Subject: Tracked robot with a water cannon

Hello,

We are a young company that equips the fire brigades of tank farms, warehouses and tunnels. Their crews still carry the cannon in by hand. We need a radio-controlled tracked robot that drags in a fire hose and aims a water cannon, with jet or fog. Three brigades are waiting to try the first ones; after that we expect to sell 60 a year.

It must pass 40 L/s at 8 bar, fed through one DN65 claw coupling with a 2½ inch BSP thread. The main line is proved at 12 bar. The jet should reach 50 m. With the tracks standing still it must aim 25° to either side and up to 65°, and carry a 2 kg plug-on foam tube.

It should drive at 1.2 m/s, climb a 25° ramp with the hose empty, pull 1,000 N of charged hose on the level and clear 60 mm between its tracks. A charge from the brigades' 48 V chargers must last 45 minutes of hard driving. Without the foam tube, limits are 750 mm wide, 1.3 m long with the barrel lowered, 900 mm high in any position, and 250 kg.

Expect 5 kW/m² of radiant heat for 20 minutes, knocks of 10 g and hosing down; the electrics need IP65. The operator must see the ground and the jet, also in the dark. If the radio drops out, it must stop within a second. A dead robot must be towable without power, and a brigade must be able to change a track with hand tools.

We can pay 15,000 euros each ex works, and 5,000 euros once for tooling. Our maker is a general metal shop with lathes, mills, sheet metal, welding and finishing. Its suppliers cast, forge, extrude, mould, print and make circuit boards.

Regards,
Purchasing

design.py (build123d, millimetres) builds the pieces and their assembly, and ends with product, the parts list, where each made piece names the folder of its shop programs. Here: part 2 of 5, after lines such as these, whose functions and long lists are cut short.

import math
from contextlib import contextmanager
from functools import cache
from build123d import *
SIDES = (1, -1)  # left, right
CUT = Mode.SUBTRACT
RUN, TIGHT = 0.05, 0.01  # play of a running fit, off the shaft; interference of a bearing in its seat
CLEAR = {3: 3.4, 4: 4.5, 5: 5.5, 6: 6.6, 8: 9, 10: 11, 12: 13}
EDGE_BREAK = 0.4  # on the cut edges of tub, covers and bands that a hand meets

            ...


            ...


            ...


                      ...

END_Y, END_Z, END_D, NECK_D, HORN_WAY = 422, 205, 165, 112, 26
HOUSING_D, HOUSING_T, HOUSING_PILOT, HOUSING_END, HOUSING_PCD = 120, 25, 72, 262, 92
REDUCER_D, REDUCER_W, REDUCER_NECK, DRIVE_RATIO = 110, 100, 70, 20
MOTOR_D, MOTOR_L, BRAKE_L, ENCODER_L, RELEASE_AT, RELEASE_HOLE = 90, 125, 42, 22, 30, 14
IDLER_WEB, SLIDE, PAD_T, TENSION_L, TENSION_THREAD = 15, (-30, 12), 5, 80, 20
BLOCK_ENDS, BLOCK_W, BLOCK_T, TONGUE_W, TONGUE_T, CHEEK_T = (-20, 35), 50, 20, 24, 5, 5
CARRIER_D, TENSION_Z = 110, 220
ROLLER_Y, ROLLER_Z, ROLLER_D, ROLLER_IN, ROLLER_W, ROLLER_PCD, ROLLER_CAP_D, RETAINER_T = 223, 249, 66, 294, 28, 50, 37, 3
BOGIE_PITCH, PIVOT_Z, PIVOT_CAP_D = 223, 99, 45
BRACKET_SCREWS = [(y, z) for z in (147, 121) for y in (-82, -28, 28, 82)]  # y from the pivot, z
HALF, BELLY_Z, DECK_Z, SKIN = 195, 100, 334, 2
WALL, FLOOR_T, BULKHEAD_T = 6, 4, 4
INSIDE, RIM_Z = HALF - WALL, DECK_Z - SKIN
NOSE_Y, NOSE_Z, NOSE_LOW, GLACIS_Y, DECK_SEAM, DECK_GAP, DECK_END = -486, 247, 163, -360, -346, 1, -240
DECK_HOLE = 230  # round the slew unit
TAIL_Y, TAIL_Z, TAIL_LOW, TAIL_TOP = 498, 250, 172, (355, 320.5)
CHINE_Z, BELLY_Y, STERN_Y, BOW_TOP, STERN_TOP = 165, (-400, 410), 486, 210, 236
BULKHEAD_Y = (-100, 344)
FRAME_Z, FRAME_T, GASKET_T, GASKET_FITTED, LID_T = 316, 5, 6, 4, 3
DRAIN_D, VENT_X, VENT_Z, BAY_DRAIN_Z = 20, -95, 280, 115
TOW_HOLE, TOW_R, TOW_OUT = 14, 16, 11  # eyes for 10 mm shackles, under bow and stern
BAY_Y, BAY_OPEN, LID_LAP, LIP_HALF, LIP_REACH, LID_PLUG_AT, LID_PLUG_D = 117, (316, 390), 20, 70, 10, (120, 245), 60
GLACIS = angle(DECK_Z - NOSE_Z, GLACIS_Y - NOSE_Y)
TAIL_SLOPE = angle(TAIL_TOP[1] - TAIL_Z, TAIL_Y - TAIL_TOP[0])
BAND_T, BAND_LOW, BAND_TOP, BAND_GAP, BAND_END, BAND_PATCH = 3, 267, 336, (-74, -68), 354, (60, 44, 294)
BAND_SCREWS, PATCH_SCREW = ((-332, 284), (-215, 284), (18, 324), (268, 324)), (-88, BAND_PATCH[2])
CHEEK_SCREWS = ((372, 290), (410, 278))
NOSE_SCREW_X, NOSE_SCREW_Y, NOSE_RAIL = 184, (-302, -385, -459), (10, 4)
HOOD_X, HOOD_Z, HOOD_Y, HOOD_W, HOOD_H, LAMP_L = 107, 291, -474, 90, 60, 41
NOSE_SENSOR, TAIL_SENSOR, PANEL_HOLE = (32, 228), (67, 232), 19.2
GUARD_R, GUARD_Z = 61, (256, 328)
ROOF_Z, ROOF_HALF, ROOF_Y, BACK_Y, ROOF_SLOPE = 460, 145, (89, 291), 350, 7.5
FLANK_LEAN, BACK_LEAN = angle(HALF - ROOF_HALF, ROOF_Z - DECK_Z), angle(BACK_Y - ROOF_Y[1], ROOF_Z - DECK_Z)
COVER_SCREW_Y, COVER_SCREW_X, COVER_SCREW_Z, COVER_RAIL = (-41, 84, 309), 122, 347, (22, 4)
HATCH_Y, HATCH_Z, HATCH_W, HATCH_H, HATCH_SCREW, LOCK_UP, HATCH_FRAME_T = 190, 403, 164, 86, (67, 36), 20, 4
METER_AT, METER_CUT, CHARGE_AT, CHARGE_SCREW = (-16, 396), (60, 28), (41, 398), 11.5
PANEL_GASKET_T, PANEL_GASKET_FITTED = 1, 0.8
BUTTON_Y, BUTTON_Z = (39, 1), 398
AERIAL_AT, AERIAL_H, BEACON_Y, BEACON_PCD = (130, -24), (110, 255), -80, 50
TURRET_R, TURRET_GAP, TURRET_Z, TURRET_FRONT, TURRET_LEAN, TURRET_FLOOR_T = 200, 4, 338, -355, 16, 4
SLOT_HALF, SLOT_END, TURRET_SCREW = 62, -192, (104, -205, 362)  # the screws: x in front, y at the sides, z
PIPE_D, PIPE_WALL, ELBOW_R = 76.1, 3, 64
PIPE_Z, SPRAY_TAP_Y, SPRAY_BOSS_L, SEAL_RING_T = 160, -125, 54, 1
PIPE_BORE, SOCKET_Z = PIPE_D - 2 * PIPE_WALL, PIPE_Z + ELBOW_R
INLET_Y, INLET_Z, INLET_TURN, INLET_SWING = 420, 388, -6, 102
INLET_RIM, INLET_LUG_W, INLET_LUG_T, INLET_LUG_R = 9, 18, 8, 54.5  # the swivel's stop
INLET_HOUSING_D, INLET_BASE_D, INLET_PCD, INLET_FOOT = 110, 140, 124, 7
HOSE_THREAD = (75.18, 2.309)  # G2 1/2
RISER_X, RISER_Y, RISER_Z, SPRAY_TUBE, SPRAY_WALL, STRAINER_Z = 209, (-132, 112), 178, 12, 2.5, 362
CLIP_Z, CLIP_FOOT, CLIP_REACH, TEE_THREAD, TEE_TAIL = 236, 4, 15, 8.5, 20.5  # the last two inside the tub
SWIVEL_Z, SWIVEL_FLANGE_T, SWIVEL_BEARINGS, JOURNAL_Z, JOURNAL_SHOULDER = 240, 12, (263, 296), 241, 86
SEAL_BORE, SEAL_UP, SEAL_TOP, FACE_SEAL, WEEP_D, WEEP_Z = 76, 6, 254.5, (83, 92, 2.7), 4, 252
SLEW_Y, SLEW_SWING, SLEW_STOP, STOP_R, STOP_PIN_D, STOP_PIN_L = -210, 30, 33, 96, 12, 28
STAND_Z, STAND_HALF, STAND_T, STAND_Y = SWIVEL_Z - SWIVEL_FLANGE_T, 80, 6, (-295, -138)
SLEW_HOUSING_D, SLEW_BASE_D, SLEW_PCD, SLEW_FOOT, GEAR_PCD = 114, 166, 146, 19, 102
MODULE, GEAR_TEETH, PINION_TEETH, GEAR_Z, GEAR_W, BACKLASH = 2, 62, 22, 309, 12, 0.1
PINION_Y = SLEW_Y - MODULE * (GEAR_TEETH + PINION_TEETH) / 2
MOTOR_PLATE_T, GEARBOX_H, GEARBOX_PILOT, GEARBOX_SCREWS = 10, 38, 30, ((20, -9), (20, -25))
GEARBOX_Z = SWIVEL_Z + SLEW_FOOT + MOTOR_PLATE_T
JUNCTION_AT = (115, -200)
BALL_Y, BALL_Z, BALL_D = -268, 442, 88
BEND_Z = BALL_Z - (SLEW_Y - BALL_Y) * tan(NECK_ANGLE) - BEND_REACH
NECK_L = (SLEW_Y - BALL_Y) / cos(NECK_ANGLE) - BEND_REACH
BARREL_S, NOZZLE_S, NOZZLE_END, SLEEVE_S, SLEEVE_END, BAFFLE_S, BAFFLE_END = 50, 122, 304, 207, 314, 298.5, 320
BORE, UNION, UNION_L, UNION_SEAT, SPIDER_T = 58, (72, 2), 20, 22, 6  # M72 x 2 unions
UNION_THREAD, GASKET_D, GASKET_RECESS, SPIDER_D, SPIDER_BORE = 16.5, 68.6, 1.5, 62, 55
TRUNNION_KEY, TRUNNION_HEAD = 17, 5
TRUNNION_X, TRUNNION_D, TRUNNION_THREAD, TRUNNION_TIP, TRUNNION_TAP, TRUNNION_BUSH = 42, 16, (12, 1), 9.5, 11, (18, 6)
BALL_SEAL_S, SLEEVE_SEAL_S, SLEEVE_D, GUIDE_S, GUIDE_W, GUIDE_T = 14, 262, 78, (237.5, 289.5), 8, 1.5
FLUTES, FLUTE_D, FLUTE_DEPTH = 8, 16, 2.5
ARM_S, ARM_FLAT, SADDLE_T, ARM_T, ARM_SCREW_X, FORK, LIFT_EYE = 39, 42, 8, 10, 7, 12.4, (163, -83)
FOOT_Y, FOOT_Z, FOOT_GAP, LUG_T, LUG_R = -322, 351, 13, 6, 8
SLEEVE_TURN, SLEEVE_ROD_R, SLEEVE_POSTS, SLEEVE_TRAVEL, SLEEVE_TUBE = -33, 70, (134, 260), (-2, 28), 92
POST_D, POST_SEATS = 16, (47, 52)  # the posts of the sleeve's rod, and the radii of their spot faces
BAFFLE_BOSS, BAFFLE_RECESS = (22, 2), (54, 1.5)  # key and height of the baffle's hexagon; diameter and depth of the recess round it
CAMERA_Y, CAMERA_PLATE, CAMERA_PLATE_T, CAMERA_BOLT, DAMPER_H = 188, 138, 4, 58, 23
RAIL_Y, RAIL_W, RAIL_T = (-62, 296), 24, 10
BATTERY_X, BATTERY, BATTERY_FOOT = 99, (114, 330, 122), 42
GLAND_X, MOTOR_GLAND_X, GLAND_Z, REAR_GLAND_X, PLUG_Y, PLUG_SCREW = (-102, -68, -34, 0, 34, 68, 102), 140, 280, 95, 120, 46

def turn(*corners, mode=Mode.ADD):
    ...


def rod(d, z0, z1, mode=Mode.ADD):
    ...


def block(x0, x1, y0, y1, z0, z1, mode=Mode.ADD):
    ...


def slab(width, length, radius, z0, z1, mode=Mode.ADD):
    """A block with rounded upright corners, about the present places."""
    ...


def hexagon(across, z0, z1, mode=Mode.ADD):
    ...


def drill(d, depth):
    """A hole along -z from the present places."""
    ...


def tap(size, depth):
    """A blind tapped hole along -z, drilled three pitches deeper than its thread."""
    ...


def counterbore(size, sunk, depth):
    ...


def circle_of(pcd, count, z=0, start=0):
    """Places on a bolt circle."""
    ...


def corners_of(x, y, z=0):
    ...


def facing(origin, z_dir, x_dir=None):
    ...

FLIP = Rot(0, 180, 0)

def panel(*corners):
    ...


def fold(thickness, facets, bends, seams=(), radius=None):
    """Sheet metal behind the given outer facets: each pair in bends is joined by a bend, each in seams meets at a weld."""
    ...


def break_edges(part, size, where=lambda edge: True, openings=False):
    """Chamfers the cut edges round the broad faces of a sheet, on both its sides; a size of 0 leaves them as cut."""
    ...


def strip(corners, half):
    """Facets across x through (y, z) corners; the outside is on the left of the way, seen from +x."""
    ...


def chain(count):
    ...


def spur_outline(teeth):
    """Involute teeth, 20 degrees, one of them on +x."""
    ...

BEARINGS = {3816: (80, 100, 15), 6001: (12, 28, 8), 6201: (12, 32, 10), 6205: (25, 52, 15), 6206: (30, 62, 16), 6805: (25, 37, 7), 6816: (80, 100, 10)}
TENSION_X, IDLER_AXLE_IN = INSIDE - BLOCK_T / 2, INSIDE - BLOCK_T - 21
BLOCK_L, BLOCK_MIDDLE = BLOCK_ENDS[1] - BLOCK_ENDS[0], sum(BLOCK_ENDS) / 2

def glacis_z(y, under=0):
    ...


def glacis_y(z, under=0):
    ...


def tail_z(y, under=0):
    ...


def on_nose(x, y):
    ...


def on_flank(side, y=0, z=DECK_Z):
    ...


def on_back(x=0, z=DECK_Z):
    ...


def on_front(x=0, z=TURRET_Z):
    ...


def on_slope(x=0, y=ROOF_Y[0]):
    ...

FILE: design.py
BOW_Y = NOSE_Y + SKIN
KEEL = [(STERN_Y, CHINE_Z), (BELLY_Y[1], BELLY_Z), (BELLY_Y[0], BELLY_Z), (BOW_Y, CHINE_Z)]
CLIP_SCREWS = [(y + CLIP_REACH, CLIP_Z) for y in RISER_Y]
BOGIES_Y = (-BOGIE_PITCH, 0, BOGIE_PITCH)
LID_SCREWS = [Pos(x * (BAY_OPEN[0] + LID_LAP) / 2, y * (BAY_OPEN[1] + LID_LAP) / 2) for x in (-1, -1 / 3, 1 / 3, 1) for y in (-1, -1 / 3, 1 / 3, 1) if abs(x) == 1 or y == 1]
LID_PLUGS = [Pos(side * LID_PLUG_AT[0], LID_PLUG_AT[1] - BAY_Y) for side in SIDES]
LID_Z = FRAME_Z + FRAME_T + GASKET_FITTED
RELEASE_Y = REDUCER_NECK - END_Y + MOTOR_L + RELEASE_AT


def make_tub_side(edge_break=EDGE_BREAK):
    """x is the robot's y, y its z."""
    step = BAND_END - BAND_T
    outline = [*KEEL, (BOW_Y, glacis_z(BOW_Y, SKIN)), (glacis_y(RIM_Z, SKIN), RIM_Z), (step, RIM_Z), (step, tail_z(step, 2 * SKIN)), (STERN_Y, tail_z(STERN_Y, 2 * SKIN))]
    with BuildPart() as part:
        with BuildSketch() as plate:
            Polygon(*outline[::-1], align=None)
            fillet([v for v in plate.vertices() if v.X != step], 8)
            for a, b in (KEEL[:2], KEEL[2:]):
                with Locations(Pos((Vector(a) + Vector(b)) / 2) * Rot(0, 0, angle(a[1] - b[1], a[0] - b[0])) * Pos(0, -TOW_OUT)):
                    Circle(TOW_R)
                    Rectangle(2 * TOW_R, 2 * TOW_OUT, align=(Align.CENTER, Align.MIN))
                    Circle(TOW_HOLE / 2, mode=CUT)
            with Locations((RELEASE_Y, END_Z)):
                Circle(RELEASE_HOLE / 2, mode=CUT)  # a hexagon key lifts the brake through it, for towing
            with Locations((-END_Y, END_Z)):
                Circle(HOUSING_PILOT / 2 + 0.15, mode=CUT)
                with Locations(*circle_of(HOUSING_PCD, 4, 0, 45)):
                    Circle(CLEAR[8] / 2, mode=CUT)
            with Locations((END_Y + BLOCK_MIDDLE + sum(SLIDE) / 2, END_Z)):
                SlotOverall(BLOCK_L - 1 + SLIDE[1] - SLIDE[0], TONGUE_W + 0.4, mode=CUT)
            with Locations((-ROLLER_Y, ROLLER_Z), (ROLLER_Y, ROLLER_Z)):
                Circle(12.3 / 2, mode=CUT)
            with Locations(*[(bogie + y, z) for bogie in BOGIES_Y for y, z in BRACKET_SCREWS]):
                Circle(6 / 2, mode=CUT)
            with Locations(*BAND_SCREWS, PATCH_SCREW, *CHEEK_SCREWS, *CLIP_SCREWS):
                Circle(5 / 2, mode=CUT)
            with Locations((RISER_Y[0], RISER_Z)):
                Circle(14.5 / 2, mode=CUT)  # the spray tee goes straight through, and its nut holds it
        extrude(amount=WALL)
        break_edges(part, edge_break)
    return part.part


def make_tub_floor(edge_break=EDGE_BREAK):
    with BuildPart() as part:
        fold(FLOOR_T, strip([(STERN_Y, STERN_TOP), *KEEL, (BOW_Y, BOW_TOP)], INSIDE), chain(4))
        block(-100, 100, STERN_Y - FLOOR_T, STERN_Y, TAIL_SENSOR[1] - 18, STERN_TOP, CUT)
        with Locations(*[facing((side * TENSION_X, STERN_Y, TENSION_Z), (0, 1, 0)) for side in SIDES]):
            drill(10.4, FLOOR_T)
        with Locations(*[(0, y, BELLY_Z + FLOOR_T) for y in (BELLY_Y[0] + 30, SPRAY_TAP_Y, BELLY_Y[1] - 30)]):
            drill(DRAIN_D, FLOOR_T)  # bow and stern are wet; the middle hole lies under the drain plug
        break_edges(part, edge_break, openings=True)
    return part.part


def bulkhead(top, ports):
    """y is the robot's z; each port is (x, z, thread)."""
    with BuildPart() as part:
        block(-INSIDE, INSIDE, BELLY_Z + FLOOR_T, top, 0, BULKHEAD_T)
        with Locations((0, PIPE_Z, BULKHEAD_T)):
            drill(PIPE_D + 0.4, BULKHEAD_T)
        for x, z, size in ports:
            with Locations((x, z, BULKHEAD_T)):
                drill(size, BULKHEAD_T)
    return part.part


def make_front_bulkhead():
    return bulkhead(FRAME_Z + FRAME_T, [(x, GLAND_Z, 16) for x in GLAND_X] + [(side * MOTOR_GLAND_X, GLAND_Z, 25) for side in SIDES])


def make_rear_bulkhead():
    return bulkhead(RIM_Z, [(REAR_GLAND_X, GLAND_Z, 16), (VENT_X, VENT_Z, 12), (VENT_X, BAY_DRAIN_Z, 10)])


def make_bay_frame():
    with BuildPart() as part:
        block(-INSIDE, INSIDE, BULKHEAD_Y[0] + BULKHEAD_T - BAY_Y, BULKHEAD_Y[1] - BAY_Y, 0, FRAME_T)
        slab(*BAY_OPEN, 3, 0, FRAME_T, CUT)
        with Locations(*LID_SCREWS):
            rod(5, 0, FRAME_T, CUT)
    return part.part


def lid_blank(thickness, hole):
    slab(BAY_OPEN[0] + 2 * LID_LAP, BAY_OPEN[1] + 2 * LID_LAP, 8, 0, thickness)
    with Locations(*LID_SCREWS):
        rod(hole, 0, thickness, CUT)


def make_lid_gasket():
    """Closed-cell EPDM foam, squeezed by a third: soft enough to leave the lid flat between its screws"""
    with BuildPart() as part:
        lid_blank(GASKET_T, 8)
        slab(*BAY_OPEN, 3, 0, GASKET_T, CUT)
    return part.part


def make_lid():
    with BuildPart() as part:
        lid_blank(LID_T, CLEAR[5])
        with Locations((0, PLUG_Y - BAY_Y)):
            slab(72.5, 30.5, 3, 0, LID_T, CUT)
            with Locations((PLUG_SCREW, 0), (-PLUG_SCREW, 0)):
                rod(3, 0, LID_T, CUT)
        with Locations(*LID_PLUGS):
            rod(LID_PLUG_D, 0, LID_T, CUT)  # through these and the hatches a hand reaches the packs' breakers
    return part.part


def make_lid_lip():
    """Holds the lid's front edge down, where the turret would cover screws"""
    front, top = BULKHEAD_Y[0] - SKIN, LID_Z + LID_T + SKIN
    with BuildPart() as part:
        fold(SKIN, strip([(front, FRAME_Z - 6), (front, top), (front + 2 * SKIN + LIP_REACH, top)], LIP_HALF), chain(1))
    return part.part


def make_battery_rail():
    with BuildPart() as part:
        block(-BAY_OPEN[0] / 2, BAY_OPEN[0] / 2, -RAIL_W / 2, RAIL_W / 2, 0, RAIL_T)
        with Locations(*[(side * BATTERY_X + k * BATTERY_FOOT, 0, RAIL_T) for side in SIDES for k in (-1, 0, 1)]):
            drill(6, RAIL_T)
    return part.part


def cover_rail(start, end, screws):
    """Stands on the tub's rim, welded from inside, and leans as the cover does"""
    with BuildPart() as part:
        block(start, end, 0, COVER_RAIL[0], -COVER_RAIL[1] / 2, COVER_RAIL[1] / 2)
        with Locations(*[(x, y, COVER_RAIL[1] / 2) for x, y in screws]):
            drill(4, COVER_RAIL[1])
    return part.part


def rail_foot(lean):
    return ((SKIN + COVER_RAIL[1]) * sin(lean) - SKIN) / cos(lean)


def rail_screw(lean):
    return (COVER_SCREW_Z - DECK_Z) / cos(lean) - rail_foot(lean)


def make_side_rail():
    return cover_rail(COVER_SCREW_Y[0] - 15, COVER_SCREW_Y[-1] + 15, [(y, rail_screw(FLANK_LEAN)) for y in COVER_SCREW_Y])


def make_back_rail():
    return cover_rail(-COVER_SCREW_X - 15, COVER_SCREW_X + 15, [(side * COVER_SCREW_X, rail_screw(BACK_LEAN)) for side in SIDES])


def make_nose_rail():
    start = NOSE_SCREW_Y[-1] - 8
    with BuildPart() as part:
        fold(NOSE_RAIL[1], strip([(start, glacis_z(start, SKIN)), (glacis_y(RIM_Z, SKIN), RIM_Z), (NOSE_SCREW_Y[0] + 12, RIM_Z)], NOSE_RAIL[0] / 2), chain(1))
        with Locations(*[on_nose(0, y) for y in NOSE_SCREW_Y]):
            drill(4, SKIN + NOSE_RAIL[1])
    return part.part


def band(outline, edge_break):
    """x is the robot's y, y its z."""
    with BuildPart() as part:
        with BuildSketch():
            Polygon(*outline, align=None)
            with Locations(*BAND_SCREWS, PATCH_SCREW):
                Circle(CLEAR[5] / 2, mode=CUT)
        extrude(amount=BAND_T)
        break_edges(part, edge_break)
    return part.part


def make_front_band(edge_break=EDGE_BREAK):
    return band([(glacis_y(BAND_LOW + 4), BAND_LOW), (BAND_GAP[0], BAND_LOW), (BAND_GAP[0], BAND_TOP), (glacis_y(BAND_TOP), BAND_TOP), (glacis_y(BAND_LOW + 4), BAND_LOW + 4)], edge_break)


def make_rear_band(edge_break=EDGE_BREAK):
    return band([(BAND_GAP[1], BAND_LOW), (BAND_END, BAND_LOW), (BAND_END, BAND_TOP), (BAND_GAP[1], BAND_TOP)], edge_break)


def make_band_patch():
    with BuildPart() as part:
        slab(*BAND_PATCH[:2], 2, 0, SKIN)
        with Locations((PATCH_SCREW[0] - sum(BAND_GAP) / 2, 0, SKIN)):
            drill(CLEAR[5], SKIN)
    return part.part


def make_tail_band(edge_break=EDGE_BREAK):
    with BuildPart() as part:
        block(-HALF, HALF, TAIL_TOP[1] + 0.5, BAND_TOP, 0, BAND_T)
        break_edges(part, edge_break)
    return part.part


# ---------------------------------------------------------------- nose and tail

NOSE_SENSORS = [facing((side * NOSE_SENSOR[0], NOSE_Y, NOSE_SENSOR[1]), (0, -1, 0), (1, 0, 0)) for side in SIDES]
TAIL_SENSORS = [facing((side * TAIL_SENSOR[0], TAIL_Y, TAIL_SENSOR[1]), (0, 1, 0), (1, 0, 0)) for side in SIDES]
DECK_SCREWS, NOSE_SCREWS = ([on_nose(side * NOSE_SCREW_X, y) for side in SIDES for y in rows] for rows in (NOSE_SCREW_Y[:1], NOSE_SCREW_Y[1:]))


def make_nose(edge_break=EDGE_BREAK):
    window = (glacis_y(HOOD_Z - HOOD_H / 2 + SKIN + 0.2), glacis_y(HOOD_Z + HOOD_H / 2 - 12))
    with BuildPart() as part:
        fold(SKIN, strip([(NOSE_Y, NOSE_LOW), (NOSE_Y, NOSE_Z), (GLACIS_Y, DECK_Z), (DECK_SEAM, DECK_Z)], HALF), chain(2))
        break_edges(part, edge_break)
        with Locations(*[on_nose(side * HOOD_X, sum(window) / 2) for side in SIDES]):
            slab(HOOD_W - 2 * SKIN - 1, (window[1] - window[0]) / cos(GLACIS), 1, -SKIN, 0, CUT)
        with Locations(*NOSE_SCREWS):
            drill(CLEAR[4], SKIN)
        with Locations(*NOSE_SENSORS):
            drill(PANEL_HOLE, SKIN)
    return part.part


def make_deck_plate(edge_break=EDGE_BREAK):
    """Behind the nose, under the turret."""
    with BuildPart() as part:
        block(-HALF, HALF, DECK_SEAM + DECK_GAP, DECK_END, RIM_Z, DECK_Z)
        with Locations((0, SLEW_Y, DECK_Z)):
            drill(DECK_HOLE, SKIN)
        break_edges(part, edge_break)
        with Locations(*DECK_SCREWS):
            drill(CLEAR[4], SKIN)
    return part.part


def make_lamp_hood():
    """Box tube along y from its mouth, sawn to the glacis."""
    with BuildPart() as part:
        with BuildSketch(Plane.XZ):
            RectangleRounded(HOOD_W, HOOD_H, 2 * SKIN)
            RectangleRounded(HOOD_W - 2 * SKIN, HOOD_H - 2 * SKIN, SKIN, mode=CUT)
        extrude(amount=-120)
        split(bisect_by=Plane(Pos(0, glacis_y(HOOD_Z) - HOOD_Y, 0) * Rot(GLACIS, 0, 0)), keep=Keep.TOP)
    return part.part


def make_lamp_strap():
    with BuildPart() as part:
        block(-15, 15, -11, HOOD_H / 2 - SKIN, 0, 3)
        rod(CLEAR[6], 0, 3, CUT)
    return part.part


LAMP_CUPS, LENS_R, LENS_H = [(x, y) for x in (-24, 0, 24) for y in (-11, 12)], 22, 2


def make_lamp_body():
    """z = 0 is its back."""
    with BuildPart() as part:
        slab(HOOD_W - 6, HOOD_H - 6, 4, 0, LAMP_L - 1)
        slab(HOOD_W - 13, HOOD_H - 13, 2, LAMP_L - 14, LAMP_L, CUT)
        for x in (-34, -26, -18, 18, 26, 34):
            block(x - 2, x + 2, -HOOD_H, HOOD_H, 0, 12, CUT)
        rod(6, 0, 11, CUT)
    return part.part


def make_lamp_reflector():
    with BuildPart() as part:
        slab(HOOD_W - 13, HOOD_H - 13, 2, LAMP_L - 14, LAMP_L - 4)
        with Locations(*[(x, y, LAMP_L - 2) for x, y in LAMP_CUPS]):
            Sphere(10.8, mode=CUT)
    return part.part


def make_lamp_lens():
    """A dome before each diode."""
    with BuildPart() as part:
        slab(HOOD_W - 13, HOOD_H - 13, 2, LAMP_L - 4, LAMP_L - 2)
        with Locations(*[(x, y, LAMP_L - 2) for x, y in LAMP_CUPS]):
            add(Solid.make_sphere(LENS_R, Plane.XY.offset(LENS_H - LENS_R), angle1=math.degrees(math.asin(1 - LENS_H / LENS_R))))
    return part.part


def make_range_sensor():
    with BuildPart() as part:
        turn((0, -16), (19, -16), (19, 0), (22, 0), (20, 1.5), (15, 1.5), (15, 1), (0, 1))
    return part.part


def guard_outline(radius, front):
    """A U about the inlet's axis, open to the front."""
    with BuildSketch() as sketch:
        Circle(radius)
        Rectangle(2 * radius, INLET_Y - front, align=(Align.CENTER, Align.MAX))
    return sketch.sketch


def make_tail(edge_break=EDGE_BREAK):
    out, end = HALF + SKIN, TAIL_Y - (BAND_LOW + 12 - TAIL_Z) / tan(TAIL_SLOPE)
    deck = strip([TAIL_TOP, (TAIL_Y, TAIL_Z)], out) + strip([(TAIL_Y, TAIL_Z), (TAIL_Y, TAIL_LOW)], HALF)
    front = TAIL_TOP[0] + 8
    cheek = [(front, tail_z(front)), (front, BAND_LOW), (end - 6, BAND_LOW), (end, tail_z(end))]
    cheeks = [panel(*[(side * out, y, z) for y, z in cheek[::side]]) for side in SIDES]
    with BuildPart() as part:
        fold(SKIN, deck + cheeks, [(0, 1), (0, 2), (0, 3)])
        with Locations(*[facing((side * TENSION_X, TAIL_Y, TENSION_Z), (0, 1, 0)) for side in SIDES]):
            drill(20, SKIN)
        break_edges(part, edge_break, lambda edge: edge.length > 6 * SKIN, openings=True)  # the short ones at the roots of the cheeks are drawn square
        with Locations(Pos(0, INLET_Y, tail_z(INLET_Y, SKIN)) * Rot(-TAIL_SLOPE, 0, 0)):
            add(Solid.extrude(Face(Wire.make_ellipse(GUARD_R + 0.2, (GUARD_R + 0.2) / cos(TAIL_SLOPE))), (0, 0, SKIN)), mode=CUT)
            block(-GUARD_R - 0.2, GUARD_R + 0.2, -100, 0, 0, SKIN, CUT)
        with Locations(*TAIL_SENSORS):
            drill(PANEL_HOLE, SKIN)
        with Locations(*[facing((side * out, y, z), (side, 0, 0)) for side in SIDES for y, z in CHEEK_SCREWS]):
            drill(CLEAR[5], SKIN)
    return part.part


def make_inlet_guard():
    with BuildPart() as part:
        extrude(guard_outline(GUARD_R, TAIL_TOP[0]), amount=GUARD_Z[1] - GUARD_Z[0])
        extrude(guard_outline(GUARD_R - SKIN, TAIL_TOP[0]), amount=GUARD_Z[1] - GUARD_Z[0], mode=CUT)
    return part.part


def make_guard_lip():
    with BuildPart() as part:
        extrude(guard_outline(GUARD_R, TAIL_TOP[0]), amount=SKIN)
        extrude(guard_outline(PIPE_D / 2 + 5, TAIL_TOP[0]), amount=SKIN, mode=CUT)
    return part.part


# ---------------------------------------------------------------- rear cover and turret

def upper_skin(low, flank=0.0, roof=0.0, front=0.0):
    """The faceted body above z = low that cover and turret are cut from; each side but the back can be drawn in."""
    with BuildPart() as part:
        block(-HALF - 10, HALF + 10, NOSE_Y, TAIL_Y, low, ROOF_Z)
        for at, less in ((on_flank(1), flank), (on_flank(-1), flank), (on_slope(), roof), (on_back(), 0), (on_front(), front)):
            split(bisect_by=Plane(at).offset(-less), keep=Keep.BOTTOM)
    return part.part


def about_slew(radius):
    return Solid.make_cylinder(radius, ROOF_Z + 10, Plane((0, SLEW_Y, 0)))


def facets(body, *places):
    """The flat faces of a body that look the way of each place."""
    return [f for at in places for f in body.faces().filter_by(GeomType.PLANE) if f.normal_at().dot(Plane(at).z_dir) > 0.9999]


HATCHES = [on_flank(side, HATCH_Y, HATCH_Z) for side in SIDES]
HATCH_SCREWS = [Pos(side * HATCH_SCREW[0], HATCH_SCREW[1]) for side in SIDES]

COVER_SCREWS = [on_flank(side, y, COVER_SCREW_Z) for side in SIDES for y in COVER_SCREW_Y] + [on_back(side * COVER_SCREW_X, COVER_SCREW_Z) for side in SIDES]
BUTTONS = [on_flank(-1, y, BUTTON_Z) for y in BUTTON_Y]
AERIALS = [on_slope(side * AERIAL_AT[0], AERIAL_AT[1]) for side in SIDES]
AERIAL_LEAD = Pos(0, 30)
CAMERA_BOLTS = [Pos(0, CAMERA_Y, ROOF_Z) * at for at in corners_of(CAMERA_BOLT, CAMERA_BOLT)]
TURRET_SCREWS = [on_flank(side, *TURRET_SCREW[1:]) for side in SIDES] + [on_front(side * TURRET_SCREW[0], TURRET_SCREW[2]) for side in SIDES]
BEACON = on_slope(0, BEACON_Y)


def make_rear_cover(edge_break=EDGE_BREAK):
    """Folded from its roof; the corner seams are welded and ground flush."""
    body = (upper_skin(DECK_Z) - about_slew(TURRET_R + TURRET_GAP)).solids().sort_by(Axis.Y)[-1]
    on_rim = lambda spot: spot.Z < DECK_Z + SKIN or math.hypot(spot.X, spot.Y - SLEW_Y) < TURRET_R + TURRET_GAP + SKIN  # its foot and the turret's opening
    with BuildPart() as part:
        fold(SKIN, facets(body, Pos(), on_slope(), on_back(), on_flank(1), on_flank(-1)), [(0, 1), (0, 2), (0, 3), (0, 4)], [(3, 1), (4, 1), (3, 2), (4, 2)])
        with Locations(*HATCHES):
            slab(HATCH_W + 2, HATCH_H + 2, 7, -SKIN, 0, CUT)
        break_edges(part, edge_break, lambda edge: on_rim(edge @ 0.5), openings=True)
        with Locations(on_flank(1, *METER_AT)):
            block(-METER_CUT[0] / 2, METER_CUT[0] / 2, -METER_CUT[1] / 2, METER_CUT[1] / 2, -SKIN, 0, CUT)
        with Locations(on_flank(1, *CHARGE_AT), *BUTTONS):
            drill(PANEL_HOLE, SKIN)
        with Locations(*[on_flank(1, *CHARGE_AT) * at for at in corners_of(CHARGE_SCREW, CHARGE_SCREW)]):
            drill(CLEAR[3], SKIN)
        with Locations(*COVER_SCREWS):
            drill(CLEAR[4], SKIN)
        with Locations(*CAMERA_BOLTS):
            drill(CLEAR[8], SKIN)
        with Locations((0, CAMERA_Y, ROOF_Z)):
            drill(24, SKIN)
        with Locations(*[at * AERIAL_LEAD for at in AERIALS]):
            drill(7, SKIN)
    return part.part


def make_hatch():
    with BuildPart() as part:
        slab(HATCH_W, HATCH_H, 6, -SKIN, 0)
        with Locations(*HATCH_SCREWS):
            drill(CLEAR[4], SKIN)
        with Locations((0, LOCK_UP)):
            drill(PANEL_HOLE, SKIN)
    return part.part


def make_hatch_frame():
    with BuildPart() as part:
        with BuildSketch():
            RectangleRounded(HATCH_W + 16, HATCH_H + 16, 10)
            RectangleRounded(HATCH_W - 12, HATCH_H - 12, 5, mode=CUT)
            with Locations(*HATCH_SCREWS):
                Circle(8)
                Circle(4 / 2, mode=CUT)
        extrude(amount=-HATCH_FRAME_T)
    return part.part


LOCK_DEPTH = SKIN + HATCH_FRAME_T


def make_lock():
    with BuildPart() as part:
        turn((0, -LOCK_DEPTH), (19, -LOCK_DEPTH), (19, 0), (26, 0), (24, 3), (17, 4), (17, 2.5), (12, 2.5), (12, 7, 1), (0, 7))
        block(-3.9, 3.9, -3.9, 3.9, -LOCK_DEPTH - SKIN + 0.2, -LOCK_DEPTH)
        block(-0.8, 0.8, -4, 4, 4, 7, CUT)
        rod(4, -LOCK_DEPTH - SKIN, 2, CUT)
    return part.part


def make_lock_cam():
    with BuildPart() as part:
        with Locations((0, 8)):
            slab(16, 32, 5, -SKIN, 0)
        block(-4, 4, -4, 4, -SKIN, 0, CUT)
    return part.part


def make_voltmeter():
    x, y, catch = METER_CUT[0] / 2 - 0.1, METER_CUT[1] / 2 - 0.1, -PANEL_GASKET_FITTED - SKIN
    with BuildPart() as part:
        slab(METER_CUT[0] + 7, METER_CUT[1] + 7, 1.5, 0, 2.5)
        block(-x + 1, x - 1, -y + 1, y - 1, 1.5, 2.5, CUT)
        block(-x, x, -y, y, -20, 0)
        for side in SIDES:  # the two spring catches
            block(side * (x - 3), side * (x - 1.2), -6, 6, -17, -0.5, CUT)
            add(Solid.extrude(panel((side * x, -5, catch), (side * (x + 0.7), -5, catch), (side * x, -5, catch - 6)), (0, 10, 0)))
    return part.part


def make_meter_window():
    with BuildPart() as part:
        block(1.1 - METER_CUT[0] / 2, METER_CUT[0] / 2 - 1.1, 1.1 - METER_CUT[1] / 2, METER_CUT[1] / 2 - 1.1, 1.5, 2.2)
    return part.part


def make_meter_gasket():
    with BuildPart() as part:
        slab(METER_CUT[0] + 6, METER_CUT[1] + 6, 1.5, 0, PANEL_GASKET_T)
        block(-METER_CUT[0] / 2, METER_CUT[0] / 2, -METER_CUT[1] / 2, METER_CUT[1] / 2, 0, PANEL_GASKET_T, CUT)
    return part.part


def make_socket_gasket():
    with BuildPart() as part:
        slab(2 * CHARGE_SCREW + 7, 2 * CHARGE_SCREW + 7, 3.5, 0, PANEL_GASKET_T)
        rod(PANEL_HOLE, 0, PANEL_GASKET_T, CUT)
        with Locations(*corners_of(CHARGE_SCREW, CHARGE_SCREW)):
            rod(CLEAR[3], 0, PANEL_GASKET_T, CUT)
    return part.part


def make_charge_socket():
    with BuildPart() as part:
        slab(2 * CHARGE_SCREW + 7, 2 * CHARGE_SCREW + 7, 3.5, 0, 2)
        turn((0, -18), (19, -18), (19, 5), (22, 5), (22, 14, 1.5), (0, 14))
        with Locations(*corners_of(CHARGE_SCREW, CHARGE_SCREW, 2)):
            drill(CLEAR[3], 2)
    return part.part


def make_button(high):
    with BuildPart() as part:
        turn((0, -28), (17, -28), (17, -14), (19, -14), (19, 0), (22, 0), (22, high, 1), (16, high), (16, high - 1), (14, high - 1), (14, high), (0, high))
    return part.part


def make_aerial(high, coils):
    """Whip on a magnet foot, with its loading coils."""
    with BuildPart() as part:
        turn((0, 0), (27, 0), (27, 4), (20, 8), (8, 11), (5, 24), (4, 0.18 * high + 18), (1.8, 0.18 * high + 20), (1.8, high - 7), (3.2, high - 7), (3.2, high), (0, high))
        for at, d in coils:
            rod(d, at, at + 3.5 * d)
    return part.part


def make_grommet(bore, hole, sheet=SKIN):
    with BuildPart() as part:
        turn((bore, -sheet - 1.5), (hole + 3, -sheet - 1.5), (hole + 3, -sheet), (hole, -sheet), (hole, 0), (hole + 3, 0), (hole + 3, 1.5), (bore, 1.5))
    return part.part


def make_turret_cover(edge_break=EDGE_BREAK):
    with BuildPart() as body:
        add(upper_skin(TURRET_Z) & about_slew(TURRET_R))
        with Locations((0, SLOT_END - SLOT_HALF, TURRET_Z)):
            rod(2 * SLOT_HALF, 0, ROOF_Z, CUT)
            block(-SLOT_HALF, SLOT_HALF, -TURRET_R, 0, 0, ROOF_Z, CUT)
    with BuildPart() as part:
        fold(SKIN, facets(body.part, on_slope(), on_front(), on_flank(1), on_flank(-1)), [(0, 1), (0, 2), (0, 3), (0, 4)])
        break_edges(part, edge_break)
        with Locations(*TURRET_SCREWS):
            drill(CLEAR[4], SKIN)
        with Locations(BEACON):
            drill(12, SKIN)
            with Locations(*circle_of(BEACON_PCD, 3, 0, 90)):
                drill(CLEAR[4], SKIN)
    return part.part


def turret_wall(way):
    """The rolled sheet that closes the turret's cover in that direction."""
    body = upper_skin(TURRET_Z, flank=1.0 if way[1] < 0 else 1.9, roof=SKIN + 0.1, front=1.4) & about_slew(TURRET_R).rotate(Axis((0, SLEW_Y, 0), (0, 0, 1)), -90)
    with BuildPart() as part:
        thicken(body.faces().filter_by(GeomType.CYLINDER).sort_by(Axis((0, 0, 0), way))[-1], amount=-SKIN)
    return part.part


def make_left_turret_corner():
    return turret_wall((1, -1, 0))


def make_right_turret_corner():
    with BuildPart() as part:
        add(make_left_turret_corner())
        mirror(about=Plane.YZ, mode=Mode.REPLACE)
    return part.part


def make_turret_back():
    return turret_wall((0, 1, 0))


FLOOR_TOP = TURRET_Z + TURRET_FLOOR_T
SLEW_BOLTS = [Pos(0, SLEW_Y) * at for at in circle_of(SLEW_PCD, 4, 0, 45)]
JUNCTION_SCREWS = [Pos(JUNCTION_AT[0], JUNCTION_AT[1] + y) for y in (-36, 36)]


def make_turret_floor():
    """Four tabs stand up behind the cover's screws."""
    inner = upper_skin(TURRET_Z, flank=SKIN, front=SKIN) & about_slew(TURRET_R - SKIN - 2)
    tabs = []
    for at in TURRET_SCREWS:
        drop = (TURRET_SCREW[2] - TURRET_Z - SKIN * Plane(at).z_dir.Z) / Plane(at).y_dir.Z
        tabs.append(at * panel((-15, -drop, -SKIN), (15, -drop, -SKIN), (15, 10, -SKIN), (-15, 10, -SKIN)))
    with BuildPart() as part:
        fold(TURRET_FLOOR_T, facets(inner, FLIP) + tabs, [(0, 1), (0, 2), (0, 3), (0, 4)])
        with Locations(*TURRET_SCREWS):
            drill(4, SKIN + TURRET_FLOOR_T)
        with Locations((0, 0, FLOOR_TOP)):
            with Locations((0, SLEW_Y)):
                drill(JOURNAL_SHOULDER + 0.3, TURRET_FLOOR_T)
                with Locations(*circle_of(GEAR_PCD, 6)):
                    drill(CLEAR[5], TURRET_FLOOR_T)
            with Locations((0, SLEW_Y + STOP_R)):
                drill(STOP_PIN_D + 0.3, TURRET_FLOOR_T)
            with Locations(*SLEW_BOLTS, JUNCTION_AT):
                drill(16, TURRET_FLOOR_T)  # for the driver, and for the loom
            with Locations(*JUNCTION_SCREWS):
                drill(4, TURRET_FLOOR_T)
    return part.part


def make_foot_lug():
    """Its rim stays clear of the shoulder behind the lift rod's eye."""
    with BuildPart() as part:
        with BuildSketch():
            Circle(LUG_R)
            Rectangle(2 * LUG_R, FOOT_Z - FLOOR_TOP, align=(Align.CENTER, Align.MAX))
            Circle(6.2 / 2, mode=CUT)
        extrude(amount=LUG_T)
    return part.part


def make_beacon_base():
    with BuildPart() as part:
        turn((8, -4), (11.6, -4), (11.6, 0), (66, 0, 1), (67, 34), (62, 34), (62, 38), (20, 38), (20, 72), (0, 72), (0, 12), (8, 12))
        with Locations(*circle_of(BEACON_PCD, 3, 0, 90)):
            rod(4, 0, 10, CUT)
    return part.part


def make_beacon_lens():
    ribs = [corner for z in (46, 54, 62, 70) for corner in ((70, z), (68, z + 1.5), (70, z + 3))]
    with BuildPart() as part:
        turn((62, 34), (77, 34), (77, 40, 1.5), (70, 41), *ribs, (69, 88, 3), (0, 89), (0, 86), (62, 85))
    return part.part


# ---------------------------------------------------------------- waterway

def make_main_pipe():
    """Along z from the front elbow"""
    start = SLEW_Y + ELBOW_R
    with BuildPart() as part:
        rod(PIPE_D, 0, INLET_Y - ELBOW_R - start)
        rod(PIPE_BORE, 0, INLET_Y - ELBOW_R - start, CUT)
        with Locations(facing((PIPE_D / 2, 0, SPRAY_TAP_Y - start), (1, 0, 0)), facing((0, PIPE_D / 2, SPRAY_TAP_Y - start), (0, 1, 0))):
            drill(13, 8)
    return part.part


def make_elbow(turned):
    """Starts along z and turns toward +x."""
    with BuildPart() as part:
        with BuildSketch():
            Circle(PIPE_D / 2)
            Circle(PIPE_BORE / 2, mode=CUT)
        revolve(axis=Axis((ELBOW_R, 0, 0), (0, 1, 0)), revolution_arc=turned)
    return part.part


def make_spray_boss():
    """Welded to the main pipe; ends in M14 x 1.5, past the monitor's stand, where a spanner swings"""
    neck = SPRAY_BOSS_L - TEE_THREAD
    with BuildPart() as part:
        turn((8, -3), (12.8, -3, 0.3), (12.8, 0), (20, 0), (20, neck - 5, 1), (11.6, neck - 5), (11.6, neck), (14, neck), (14, SPRAY_BOSS_L, 0.8), (8, SPRAY_BOSS_L))
    return part.part


DRAIN_L = 12


def make_drain_boss():
    """Welded under the main pipe, which would otherwise stay full and freeze; M10 x 1"""
    with BuildPart() as part:
        turn((10, -3), (12.8, -3, 0.3), (12.8, 0), (20, 0), (20, DRAIN_L, 0.5), (10, DRAIN_L))
    return part.part


def make_drain_plug():
    with BuildPart() as part:
        turn((0, -8), (10, -8, 0.8), (10, 0), (14, 0), (14, 3, 0.3), (0, 3))
        hexagon(5, -2, 3, CUT)
    return part.part


VALVE_PORT, VALVE_MID, VALVE_TOP, VALVE_END, VALVE_COIL, VALVE_TAIL = (7, 14), 19, 30, 31, 46, 14


def make_spray_valve():
    """Solenoid valve, shut until its coil lifts the seat; z = 0 is the flat face of its union, y is up; two hose tails on its outlet"""
    outlet = Pos(RISER_Y[0] - SPRAY_TAP_Y, RISER_Z - PIPE_Z)
    with BuildPart() as part:
        block(-12, 12, -12, VALVE_TOP, VALVE_PORT[0], VALVE_END)
        with Locations(facing((0, 0, VALVE_MID), (-1, 0, 0))):
            rod(24, 12, VALVE_COIL)
        with Locations(facing((0, 0, VALVE_MID), (0, 1, 0))):
            rod(9, VALVE_TOP, VALVE_TOP + VALVE_TAIL)
            rod(6, 5, VALVE_TOP + VALVE_TAIL, CUT)
        with Locations(outlet):
            rod(9, VALVE_END, VALVE_END + VALVE_TAIL)
            rod(6, VALVE_MID - 2, VALVE_END + VALVE_TAIL, CUT)
        block(outlet.position.X, 0, outlet.position.Y - 2.5, outlet.position.Y + 2.5, VALVE_MID - 2, VALVE_MID + 2, CUT)
        rod(6, 0, VALVE_MID + 3, CUT)
        rod(10, VALVE_PORT[0], VALVE_PORT[1] + 1.5, CUT)
    return part.part


def make_valve_tail():
    """Screwed into the valve through the nut, with sealant"""
    with BuildPart() as part:
        turn((0, 0), (12, 0), (12, 2.5), (10, 2.5), (10, VALVE_PORT[1], 0.5), (0, VALVE_PORT[1]))
        hexagon(6, 0, VALVE_PORT[1], CUT)
    return part.part


def make_valve_nut():
    """Union nut: it alone turns, and draws the valve onto its sealing ring"""
    with BuildPart() as part:
        hexagon(17, -SEAL_RING_T - TEE_THREAD, 5)
        turn((0, -SEAL_RING_T - TEE_THREAD), (14, -SEAL_RING_T - TEE_THREAD), (14, 2.5), (10.2, 2.5), (10.2, 5), (0, 5), mode=CUT)
    return part.part


FITTING = (8, 24)  # where a tube starts in a compression fitting, and where the nut ends


def compression_port():
    rod(14, 0, FITTING[1] - 10)
    hexagon(17, FITTING[1] - 10, FITTING[1])
    rod(SPRAY_TUBE, *FITTING, CUT)


def make_spray_fitting(stem):
    """Compression elbow with ports along z and y; with a stem it goes through the tub's side along x."""
    with BuildPart() as part:
        Box(14, 14, 14)
        if stem:
            with Locations(facing((0, 0, 0), (stem, 0, 0))):
                hexagon(17, 7, RISER_X - HALF)
                rod(14, 7, RISER_X - INSIDE + TEE_THREAD)
                rod(9, 7, RISER_X - INSIDE + TEE_TAIL)
                rod(6, 0, RISER_X - INSIDE + TEE_TAIL, CUT)
        with Locations(Pos(), Rot(-90, 0, 0)):
            compression_port()
            rod(9, -4, FITTING[1], CUT)
    return part.part


UNION_DROP = 42  # of the strainer's union, below the strainer


def spray_tube(length):
    with BuildPart() as part:
        rod(SPRAY_TUBE, 0, length)
        rod(SPRAY_TUBE - 2 * SPRAY_WALL, 0, length, CUT)
    return part.part


def make_riser():
    return spray_tube(STRAINER_Z - UNION_DROP + 16 - RISER_Z - FITTING[0])


def make_spray_rail():
    return spray_tube(RISER_Y[1] - RISER_Y[0] - 2 * FITTING[0])


def make_spray_head():
    """Union, Y strainer and fan nozzle; the strainer's cap leans toward +x."""
    with BuildPart() as part:
        rod(14, -UNION_DROP, 74)
        for across, z0, z1 in ((17, -UNION_DROP, -29), (17, -22, -15), (19, -10, -2), (20, 0, 9), (20, 47, 56), (17, 60, 68)):
            hexagon(across, z0, z1)
        rod(19, 9, 47)
        rod(15.5, 68, 78)
        with Locations(Pos(0, 0, 21) * Rot(0, 45, 0)):
            rod(18, 0, 30)
            rod(23, 30, 33)
            hexagon(17, 33, 39)
        rod(SPRAY_TUBE, -UNION_DROP, 16 - UNION_DROP, CUT)
        rod(8, -UNION_DROP, 72, CUT)
        rod(2.5, 72, 78, CUT)
    return part.part


def make_tube_clip():
    """Holds a riser off the tub's side, which is z = 0"""
    out = RISER_X - HALF
    with BuildPart() as part:
        block(-9, CLIP_REACH + 7, -7, 7, 0, CLIP_FOOT)
        block(-9, 9, -7, 7, 0, out + 9)
        with Locations((0, 0, out)):
            Cylinder(SPRAY_TUBE / 2, 14, rotation=(90, 0, 0), mode=CUT)
        with Locations((CLIP_REACH, 0, CLIP_FOOT)):
            drill(CLEAR[5], CLIP_FOOT)
    return part.part


SWIVEL_TOP = SWIVEL_BEARINGS[1] + BEARINGS[6816][2]


def weld_flange(d, pcd):
    """Ends the main line. A swivel is screwed onto it after welding, and an O-ring in its face takes up what the weld has drawn."""
    under, top, (_, recess, deep) = STAND_Z - SOCKET_Z, SWIVEL_Z - SOCKET_Z, FACE_SEAL
    with BuildPart() as part:
        turn((PIPE_BORE, 0), (PIPE_D, 0), (PIPE_D, under), (d, under, 0.5), (d, top, 0.5), (recess, top, 0.3), (recess, top - deep), (PIPE_BORE, top - deep))
        with Locations(*circle_of(pcd, 4, top, 45)):
            drill(8, SWIVEL_FLANGE_T)
    return part.part


def swivel_housing(d, base, pcd, foot, rim=0):
    """The water's thrust goes through the lower, double-row bearing into the shoulder between the seats; z = 0 is the flange's face."""
    low, high, top = (z - SWIVEL_Z for z in (SWIVEL_BEARINGS[0] + BEARINGS[3816][2], SWIVEL_BEARINGS[1], SWIVEL_TOP))
    seat = BEARINGS[6816][1] - TIGHT
    mouth = ((d, top + rim, 0.5), (seat + 1, top + rim, 0.5), (seat + 1, top), (seat, top - 0.5)) if rim else ((d, top, 1), (seat, top, 0.5))
    with BuildPart() as part:
        turn((seat, 0, 0.5), (base, 0, 0.5), (base, foot, 0.5), (d, foot), *mouth, (seat, high), (94, high), (94, low), (seat, low))
        with Locations(*circle_of(pcd, 4, foot, 45)):
            drill(CLEAR[8], foot)
        with Locations(facing((0, 0, WEEP_Z - SWIVEL_Z), (1, 0, 0))):
            rod(WEEP_D, 0, base, CUT)  # what passes the seal runs off here, under the bearings
    return part.part


def make_seal_sleeve():
    """A swivel's O-ring runs in it, and its lip carries the flange's. It is shut in between flange and lower bearing"""
    floor, top, fit_d, (lip, _, deep) = SEAL_TOP - SWIVEL_Z, SWIVEL_BEARINGS[0] - SWIVEL_Z, BEARINGS[6816][1] - RUN, FACE_SEAL
    gutter = WEEP_Z - WEEP_D / 2 - SWIVEL_Z
    with BuildPart() as part:
        turn((SEAL_BORE, 0.2 - deep), (lip, 0.2 - deep, 0.3), (lip, 0), (fit_d, 0, 0.3), (fit_d, gutter), (97.5, gutter), (97.5, top), (93.6, top), (93.6, floor), (SEAL_BORE, floor, 1.5))
        with Locations(facing((0, 0, floor + WEEP_D / 2 + 0.2), (1, 0, 0))):
            rod(WEEP_D, 0, fit_d, CUT)
    return part.part


def make_inlet_socket():
    return weld_flange(INLET_BASE_D, INLET_PCD)


def make_inlet_housing(milled=True):
    """Its rim is left standing in front; the spigot's lug meets its ends before the coupling reaches the cover"""
    apex = Vector(0, -INLET_LUG_W / 2 / sin(INLET_SWING))
    with BuildPart() as part:
        add(swivel_housing(INLET_HOUSING_D, INLET_BASE_D, INLET_PCD, INLET_FOOT, INLET_RIM))
        if milled:
            with BuildSketch(Plane.XY.offset(SWIVEL_TOP - SWIVEL_Z)):
                Circle(INLET_HOUSING_D)
                Polygon(apex, *[apex + Vector(0, INLET_BASE_D / 2).rotate(Axis.Z, a) for a in (INLET_SWING, 180, -INLET_SWING)], align=None, mode=CUT)
            extrude(amount=INLET_RIM, mode=CUT)
    return part.part


def water_journal():
    """From its lower end up: an O-ring's groove, a retaining ring's groove, the seat of both bearings and their shoulder."""
    nose, journal, clip, seat = SEAL_BORE - 0.2, BEARINGS[6816][0] + 2 * TIGHT, SWIVEL_BEARINGS[0] - JOURNAL_Z, SWIVEL_TOP - JOURNAL_Z
    return ((62, 6), (66, 0), (nose, 0, 0.8), (nose, SEAL_UP - 2), (71.2, SEAL_UP - 2), (71.2, SEAL_UP + 2), (nose, SEAL_UP + 2), (nose, clip - 7.5), (journal, clip - 7.5, 0.5),
            (journal, clip - 2.65), (76.5, clip - 2.65), (76.5, clip), (journal, clip), (journal, seat), (JOURNAL_SHOULDER, seat, 0.3))


def make_inlet_spigot():
    """The stop lug on its collar points the way of the coupling, +y"""
    collar, top = SWIVEL_TOP + INLET_RIM - JOURNAL_Z, INLET_Z - ELBOW_R - JOURNAL_Z
    with BuildPart() as part:
        turn(*water_journal(), (JOURNAL_SHOULDER, collar), (PIPE_D, collar), (PIPE_D, top), (PIPE_BORE, top), (62, top - 16))
        with BuildSketch(Plane.XY.offset(collar)) as lug:
            Rectangle(INLET_LUG_W, 2 * INLET_LUG_R, align=(Align.CENTER, Align.MIN))
            Circle(INLET_LUG_R, mode=Mode.INTERSECT)
            Circle(JOURNAL_SHOULDER / 2)
            fillet([v for v in lug.vertices() if 1 < v.Y < JOURNAL_SHOULDER / 2], 6.5)
            Circle(PIPE_D / 2, mode=CUT)
        extrude(amount=-INLET_LUG_T)
    return part.part


def make_inlet_nipple():
    """G2 1/2 for the coupling"""
    with BuildPart() as part:
        turn((PIPE_BORE, 0), (PIPE_D, 0), (PIPE_D, 6), (71.5, 6), (71.5, 10), (HOSE_THREAD[0], 10), (HOSE_THREAD[0], 28, 1.5), (63, 28), (63, 8))
    return part.part


def make_coupling():
    """DN65 claw coupling; z = 0 is the nipple's shoulder."""
    with BuildPart() as part:
        turn((HOSE_THREAD[0], 0), (82, 0, 1), (82, 26), (90, 28), (90, 50), (111, 54), (111, 72, 2), (101, 72), (101, 60), (78, 60), (78, 67), (72, 67), (72, 70),
             (60, 70), (60, 22), (HOSE_THREAD[0], 22))
        for turned in (0, 180):
            with Locations(Rot(0, 0, turned)):
                block(41, 49, -9, 9, 58, 78)
                block(41, 52, -9, 9, 74, 78)
        with PolarLocations(45, 6):
            block(-2, 4, -3, 3, 29, 52)
    return part.part


# ---------------------------------------------------------------- slew unit

def make_monitor_stand():
    low, (front, rear) = BELLY_Z + FLOOR_T, STAND_Y
    arch = [(STAND_HALF, low), (STAND_HALF, STAND_Z), (-STAND_HALF, STAND_Z), (-STAND_HALF, low)]
    with BuildPart() as part:
        fold(STAND_T, [panel((a[0], front, a[1]), (a[0], rear, a[1]), (b[0], rear, b[1]), (b[0], front, b[1])) for a, b in zip(arch, arch[1:])], [(1, 0), (1, 2)])
        with Locations((0, SLEW_Y, STAND_Z)):
            drill(92, STAND_T)
            block(-46, 46, 0, 100, -STAND_T, 0, CUT)
    return part.part


def make_slew_socket():
    return weld_flange(SLEW_BASE_D, SLEW_PCD)


def make_slew_housing():
    """Its outside is turned true to the seats, and centres the motor plate"""
    return swivel_housing(SLEW_HOUSING_D - RUN, SLEW_BASE_D, SLEW_PCD, SLEW_FOOT)


def make_spindle():
    """The water rises through it"""
    under, top = FLOOR_TOP - JOURNAL_Z, BEND_Z - JOURNAL_Z
    with BuildPart() as part:
        turn(*water_journal(), (JOURNAL_SHOULDER, under), (GEAR_PCD + 16, under, 0.3), (GEAR_PCD + 16, under + 6, 0.5), (PIPE_D, under + 6), (PIPE_D, top), (PIPE_BORE, top), (62, top - 16))
        with Locations(*circle_of(GEAR_PCD, 6, under + 6)):
            drill(5, 6)
    return part.part


def make_stop_pin():
    """Hangs from the turret's floor, in which it is plug-welded."""
    with BuildPart() as part:
        rod(STOP_PIN_D, -STOP_PIN_L, 0)
    return part.part


def make_slew_stop():
    """Meets the stop pin just past the controller's range; about the slew axis"""
    along = lambda r: Vector(STOP_PIN_D / 2, r).rotate(Axis.Z, -SLEW_STOP)
    wall = BULKHEAD_Y[0] - SLEW_Y
    tip, root = along(STOP_R - 8), along((wall + STOP_PIN_D / 2 * sin(SLEW_STOP)) / cos(SLEW_STOP))
    with BuildPart() as part:
        with BuildSketch():
            Polygon(tip, tip + Vector(12, 0).rotate(Axis.Z, -SLEW_STOP), root + Vector(36, 0), root, align=None)
        extrude(amount=LUG_T / 2, both=True)
    return part.part


def make_slew_gear():
    top = TURRET_Z - GEAR_Z
    with BuildPart() as part:
        extrude(spur_outline(GEAR_TEETH), amount=GEAR_W)
        rod(GEAR_PCD + 14, GEAR_W, top)
        rod(JOURNAL_SHOULDER + RUN, 0, top, CUT)
        with Locations(*[at * FLIP for at in circle_of(GEAR_PCD, 6)]):
            counterbore(5, 8.5, top)
    return part.part


def make_slew_pinion():
    with BuildPart() as part:
        extrude(spur_outline(PINION_TEETH), amount=GEAR_W + 2)
        rod(12, 0, GEAR_W + 2, CUT)
        block(0, 7.8, -2, 2, 0, GEAR_W + 2, CUT)  # DIN 6885 keyway
    return part.part


def make_slew_gearmotor():
    """Worm gearmotor, its motor toward -y"""
    with BuildPart() as part:
        block(-28, 28, -32, 24, 0, GEARBOX_H)
        rod(GEARBOX_PILOT - 0.02, -4, 0)
        with Locations(facing((9, -32, GEARBOX_H / 2), (0, -1, 0))):
            rod(GEARBOX_H - 2, 0, 62)
        rod(16, 4, GEARBOX_H, CUT)
        rod(36, 12, 24, CUT)
        with Locations(*[(side * x, y) for side in SIDES for x, y in GEARBOX_SCREWS]):
            rod(4, 0, 10, CUT)
    return part.part


def make_slew_output():
    """The gearmotor's worm wheel and keyed shaft"""
    seat = GEAR_Z - 1 - GEARBOX_Z
    with BuildPart() as part:
        rod(16 - RUN, 4.1, seat)
        rod(35, 12.1, 23.9)
        rod(12 - 0.02, seat, seat + GEAR_W + 1.5)
        block(5, 7.5, -1.98, 1.98, seat + 1, seat + GEAR_W)
        rod(5, seat + 2, seat + GEAR_W + 2, CUT)
    return part.part


def make_motor_plate():
    """One bore fits the slew housing and one the gearmotor's pilot. Cut in one set-up, they fix the gears' centre distance"""
    pinion = PINION_Y - SLEW_Y
    with BuildPart() as part:
        with BuildSketch() as plate:
            RectangleRounded(SLEW_HOUSING_D + 20, SLEW_HOUSING_D + 20, 15)
            Rectangle(70, 34 - pinion, align=(Align.CENTER, Align.MAX))
            fillet([v for v in plate.vertices() if abs(v.X) < 36], 8)
            Circle(SLEW_HOUSING_D / 2, mode=CUT)
            with Locations((0, pinion)):
                Circle(GEARBOX_PILOT / 2, mode=CUT)
            with Locations(*circle_of(SLEW_PCD, 4, 0, 45)):
                Circle(CLEAR[8] / 2, mode=CUT)
            with Locations(*[(side * x, pinion + y) for side in SIDES for x, y in GEARBOX_SCREWS]):
                Circle(CLEAR[4] / 2, mode=CUT)
        extrude(amount=MOTOR_PLATE_T)
    return part.part


def make_junction_box():
    with BuildPart() as part:
        slab(44, 60, 4, 0, 28)
        slab(16, 84, 4, 0, 3)
        with Locations((0, 36), (0, -36)):
            rod(CLEAR[4], 0, 3, CUT)
    return part.part


# ---------------------------------------------------------------- barrel: z is s, y is up

TRUNNIONS, TRUNNION_SEAT = [facing((0, 0, 0), (side, 0, 0)) for side in SIDES], TRUNNION_BUSH[0] - 0.03
SOCKET_D, COLLAR_D, COLLAR_L, NOZZLE_COLLAR_D, NOZZLE_COLLAR_L, COLLAR_SEAT = 100, 90, 25, 96, 28, 80


def male_union(s):
    """The threaded end that starts at shoulder s, out to its face."""
    return (UNION[0] - 3.2, s), (UNION[0] - 3.2, s + 4), (UNION[0], s + 4), (UNION[0], s + UNION_L, 1.5), (BORE, s + UNION_L)


def female_union(s):
    """The threaded mouth at s, from its seat outward; a recess centres the gasket."""
    seat, rim = s + UNION_SEAT, s + UNION_SEAT - GASKET_RECESS
    return (GASKET_D + 0.2, seat), (GASKET_D + 0.2, rim), (UNION[0] + 0.6, rim), (UNION[0] + 0.6, s + UNION_THREAD), (UNION[0], s + UNION_THREAD), (UNION[0], s, 1)


def flutes(d, z0, z1):
    with Locations(*circle_of(d + FLUTE_D - 2 * FLUTE_DEPTH, FLUTES, 0, 180 / FLUTES)):
        rod(FLUTE_D, z0, z1, CUT)


def make_ball():
    """Each trunnion's shoulder is sunk into it; their tapped holes end short of the waterway."""
    radius, neck, mouth = BALL_D / 2, 61 / 2, 29
    size, pitch = TRUNNION_THREAD
    with BuildPart() as part:
        with BuildSketch(Plane.XZ):
            with BuildLine():
                back, front = (neck, -math.sqrt(radius**2 - neck**2)), (mouth, math.sqrt(radius**2 - mouth**2))
                Polyline(front, (27, front[1]), (27, -46), (PIPE_BORE / 2, -NECK_L), (PIPE_D / 2, -NECK_L), (PIPE_D / 2, -49), (neck, -44), back)
                ThreePointArc(back, (radius, 0), front)
            make_face()
        revolve(axis=Axis.Z)
        with Locations(*TRUNNIONS):
            rod(TRUNNION_D, TRUNNION_X, radius + 1, CUT)
            rod(size, TRUNNION_X - TRUNNION_TAP, TRUNNION_X, CUT)
            rod(size - pitch, TRUNNION_X - TRUNNION_TAP - 1.5 * pitch, TRUNNION_X, CUT)
    return part.part


def make_trunnion():
    """Tightened on its shoulder, which is z = 0, with thread-locker."""
    size, under = TRUNNION_THREAD[0], SOCKET_D / 2 + 0.2 - TRUNNION_X
    with BuildPart() as part:
        turn((0, -TRUNNION_TIP), (size, -TRUNNION_TIP, 0.6), (size, -1.5), (size - 1.4, -1.5), (size - 1.4, 0), (TRUNNION_D - RUN, 0, 0.3), (TRUNNION_D - RUN, under), (0, under))
        hexagon(TRUNNION_KEY, under, under + TRUNNION_HEAD)
    return part.part


def make_ball_socket():
    """Rocks in two bushes on the ball's trunnions; its throat leaves a wall under the arm's screws."""
    seat, throat = BALL_D / 2 + 0.15, BORE - 4
    with BuildPart() as part:
        turn((2 * seat + 6, -26), (SOCKET_D, -26, 0.8), (SOCKET_D, 17), (COLLAR_D, 25), (COLLAR_D, BARREL_S, 0.5), *male_union(BARREL_S),
             (throat, BARREL_S + 8), (throat, ARM_S - 3), (BORE, ARM_S - 5), (BORE, 0), (2 * seat, 0), (2 * seat, -23))
        Sphere(seat, mode=CUT)
        rod(BALL_D + 1.1, BALL_SEAL_S - 2.4, BALL_SEAL_S + 1.8, CUT)  # O-ring groove
        with Locations(*TRUNNIONS):
            rod(TRUNNION_SEAT, 30, SOCKET_D, CUT)
        block(-30, 30, -60, -ARM_FLAT, ARM_S - 11, BARREL_S, CUT)
        with Locations(*[facing((side * ARM_SCREW_X, -ARM_FLAT, ARM_S), (0, -1, 0)) for side in SIDES]):
            tap(6, 8.5)
    return part.part


def make_barrel():
    with BuildPart() as part:
        turn(*female_union(BARREL_S), (COLLAR_D - 2, BARREL_S, 0.5), (COLLAR_D - 2, BARREL_S + COLLAR_L, 1), (76, BARREL_S + COLLAR_L), (76, NOZZLE_S - 7), (COLLAR_SEAT + 4, NOZZLE_S - 3), (COLLAR_SEAT + 4, NOZZLE_S),
             *male_union(NOZZLE_S), (BORE, BARREL_S + UNION_SEAT))
        flutes(COLLAR_D - 2, BARREL_S, BARREL_S + COLLAR_L)
    return part.part


SPIDER_S = NOZZLE_S + UNION_SEAT
STEM_S = (SPIDER_S - 13, BAFFLE_END + BAFFLE_BOSS[1] + 12.5)
COLLAR_SCREW = facing((0, -NOZZLE_COLLAR_D / 2, NOZZLE_S + NOZZLE_COLLAR_L / 2), (0, -1, 0))


def post_seat(k):
    with Locations(facing((POST_SEATS[k], 0, SLEEVE_POSTS[k]), (1, 0, 0))):
        rod(POST_D + 0.5, 0, 3, CUT)
        if k:
            tap(5, 7.2)
        else:
            drill(5, NOZZLE_COLLAR_D / 4)
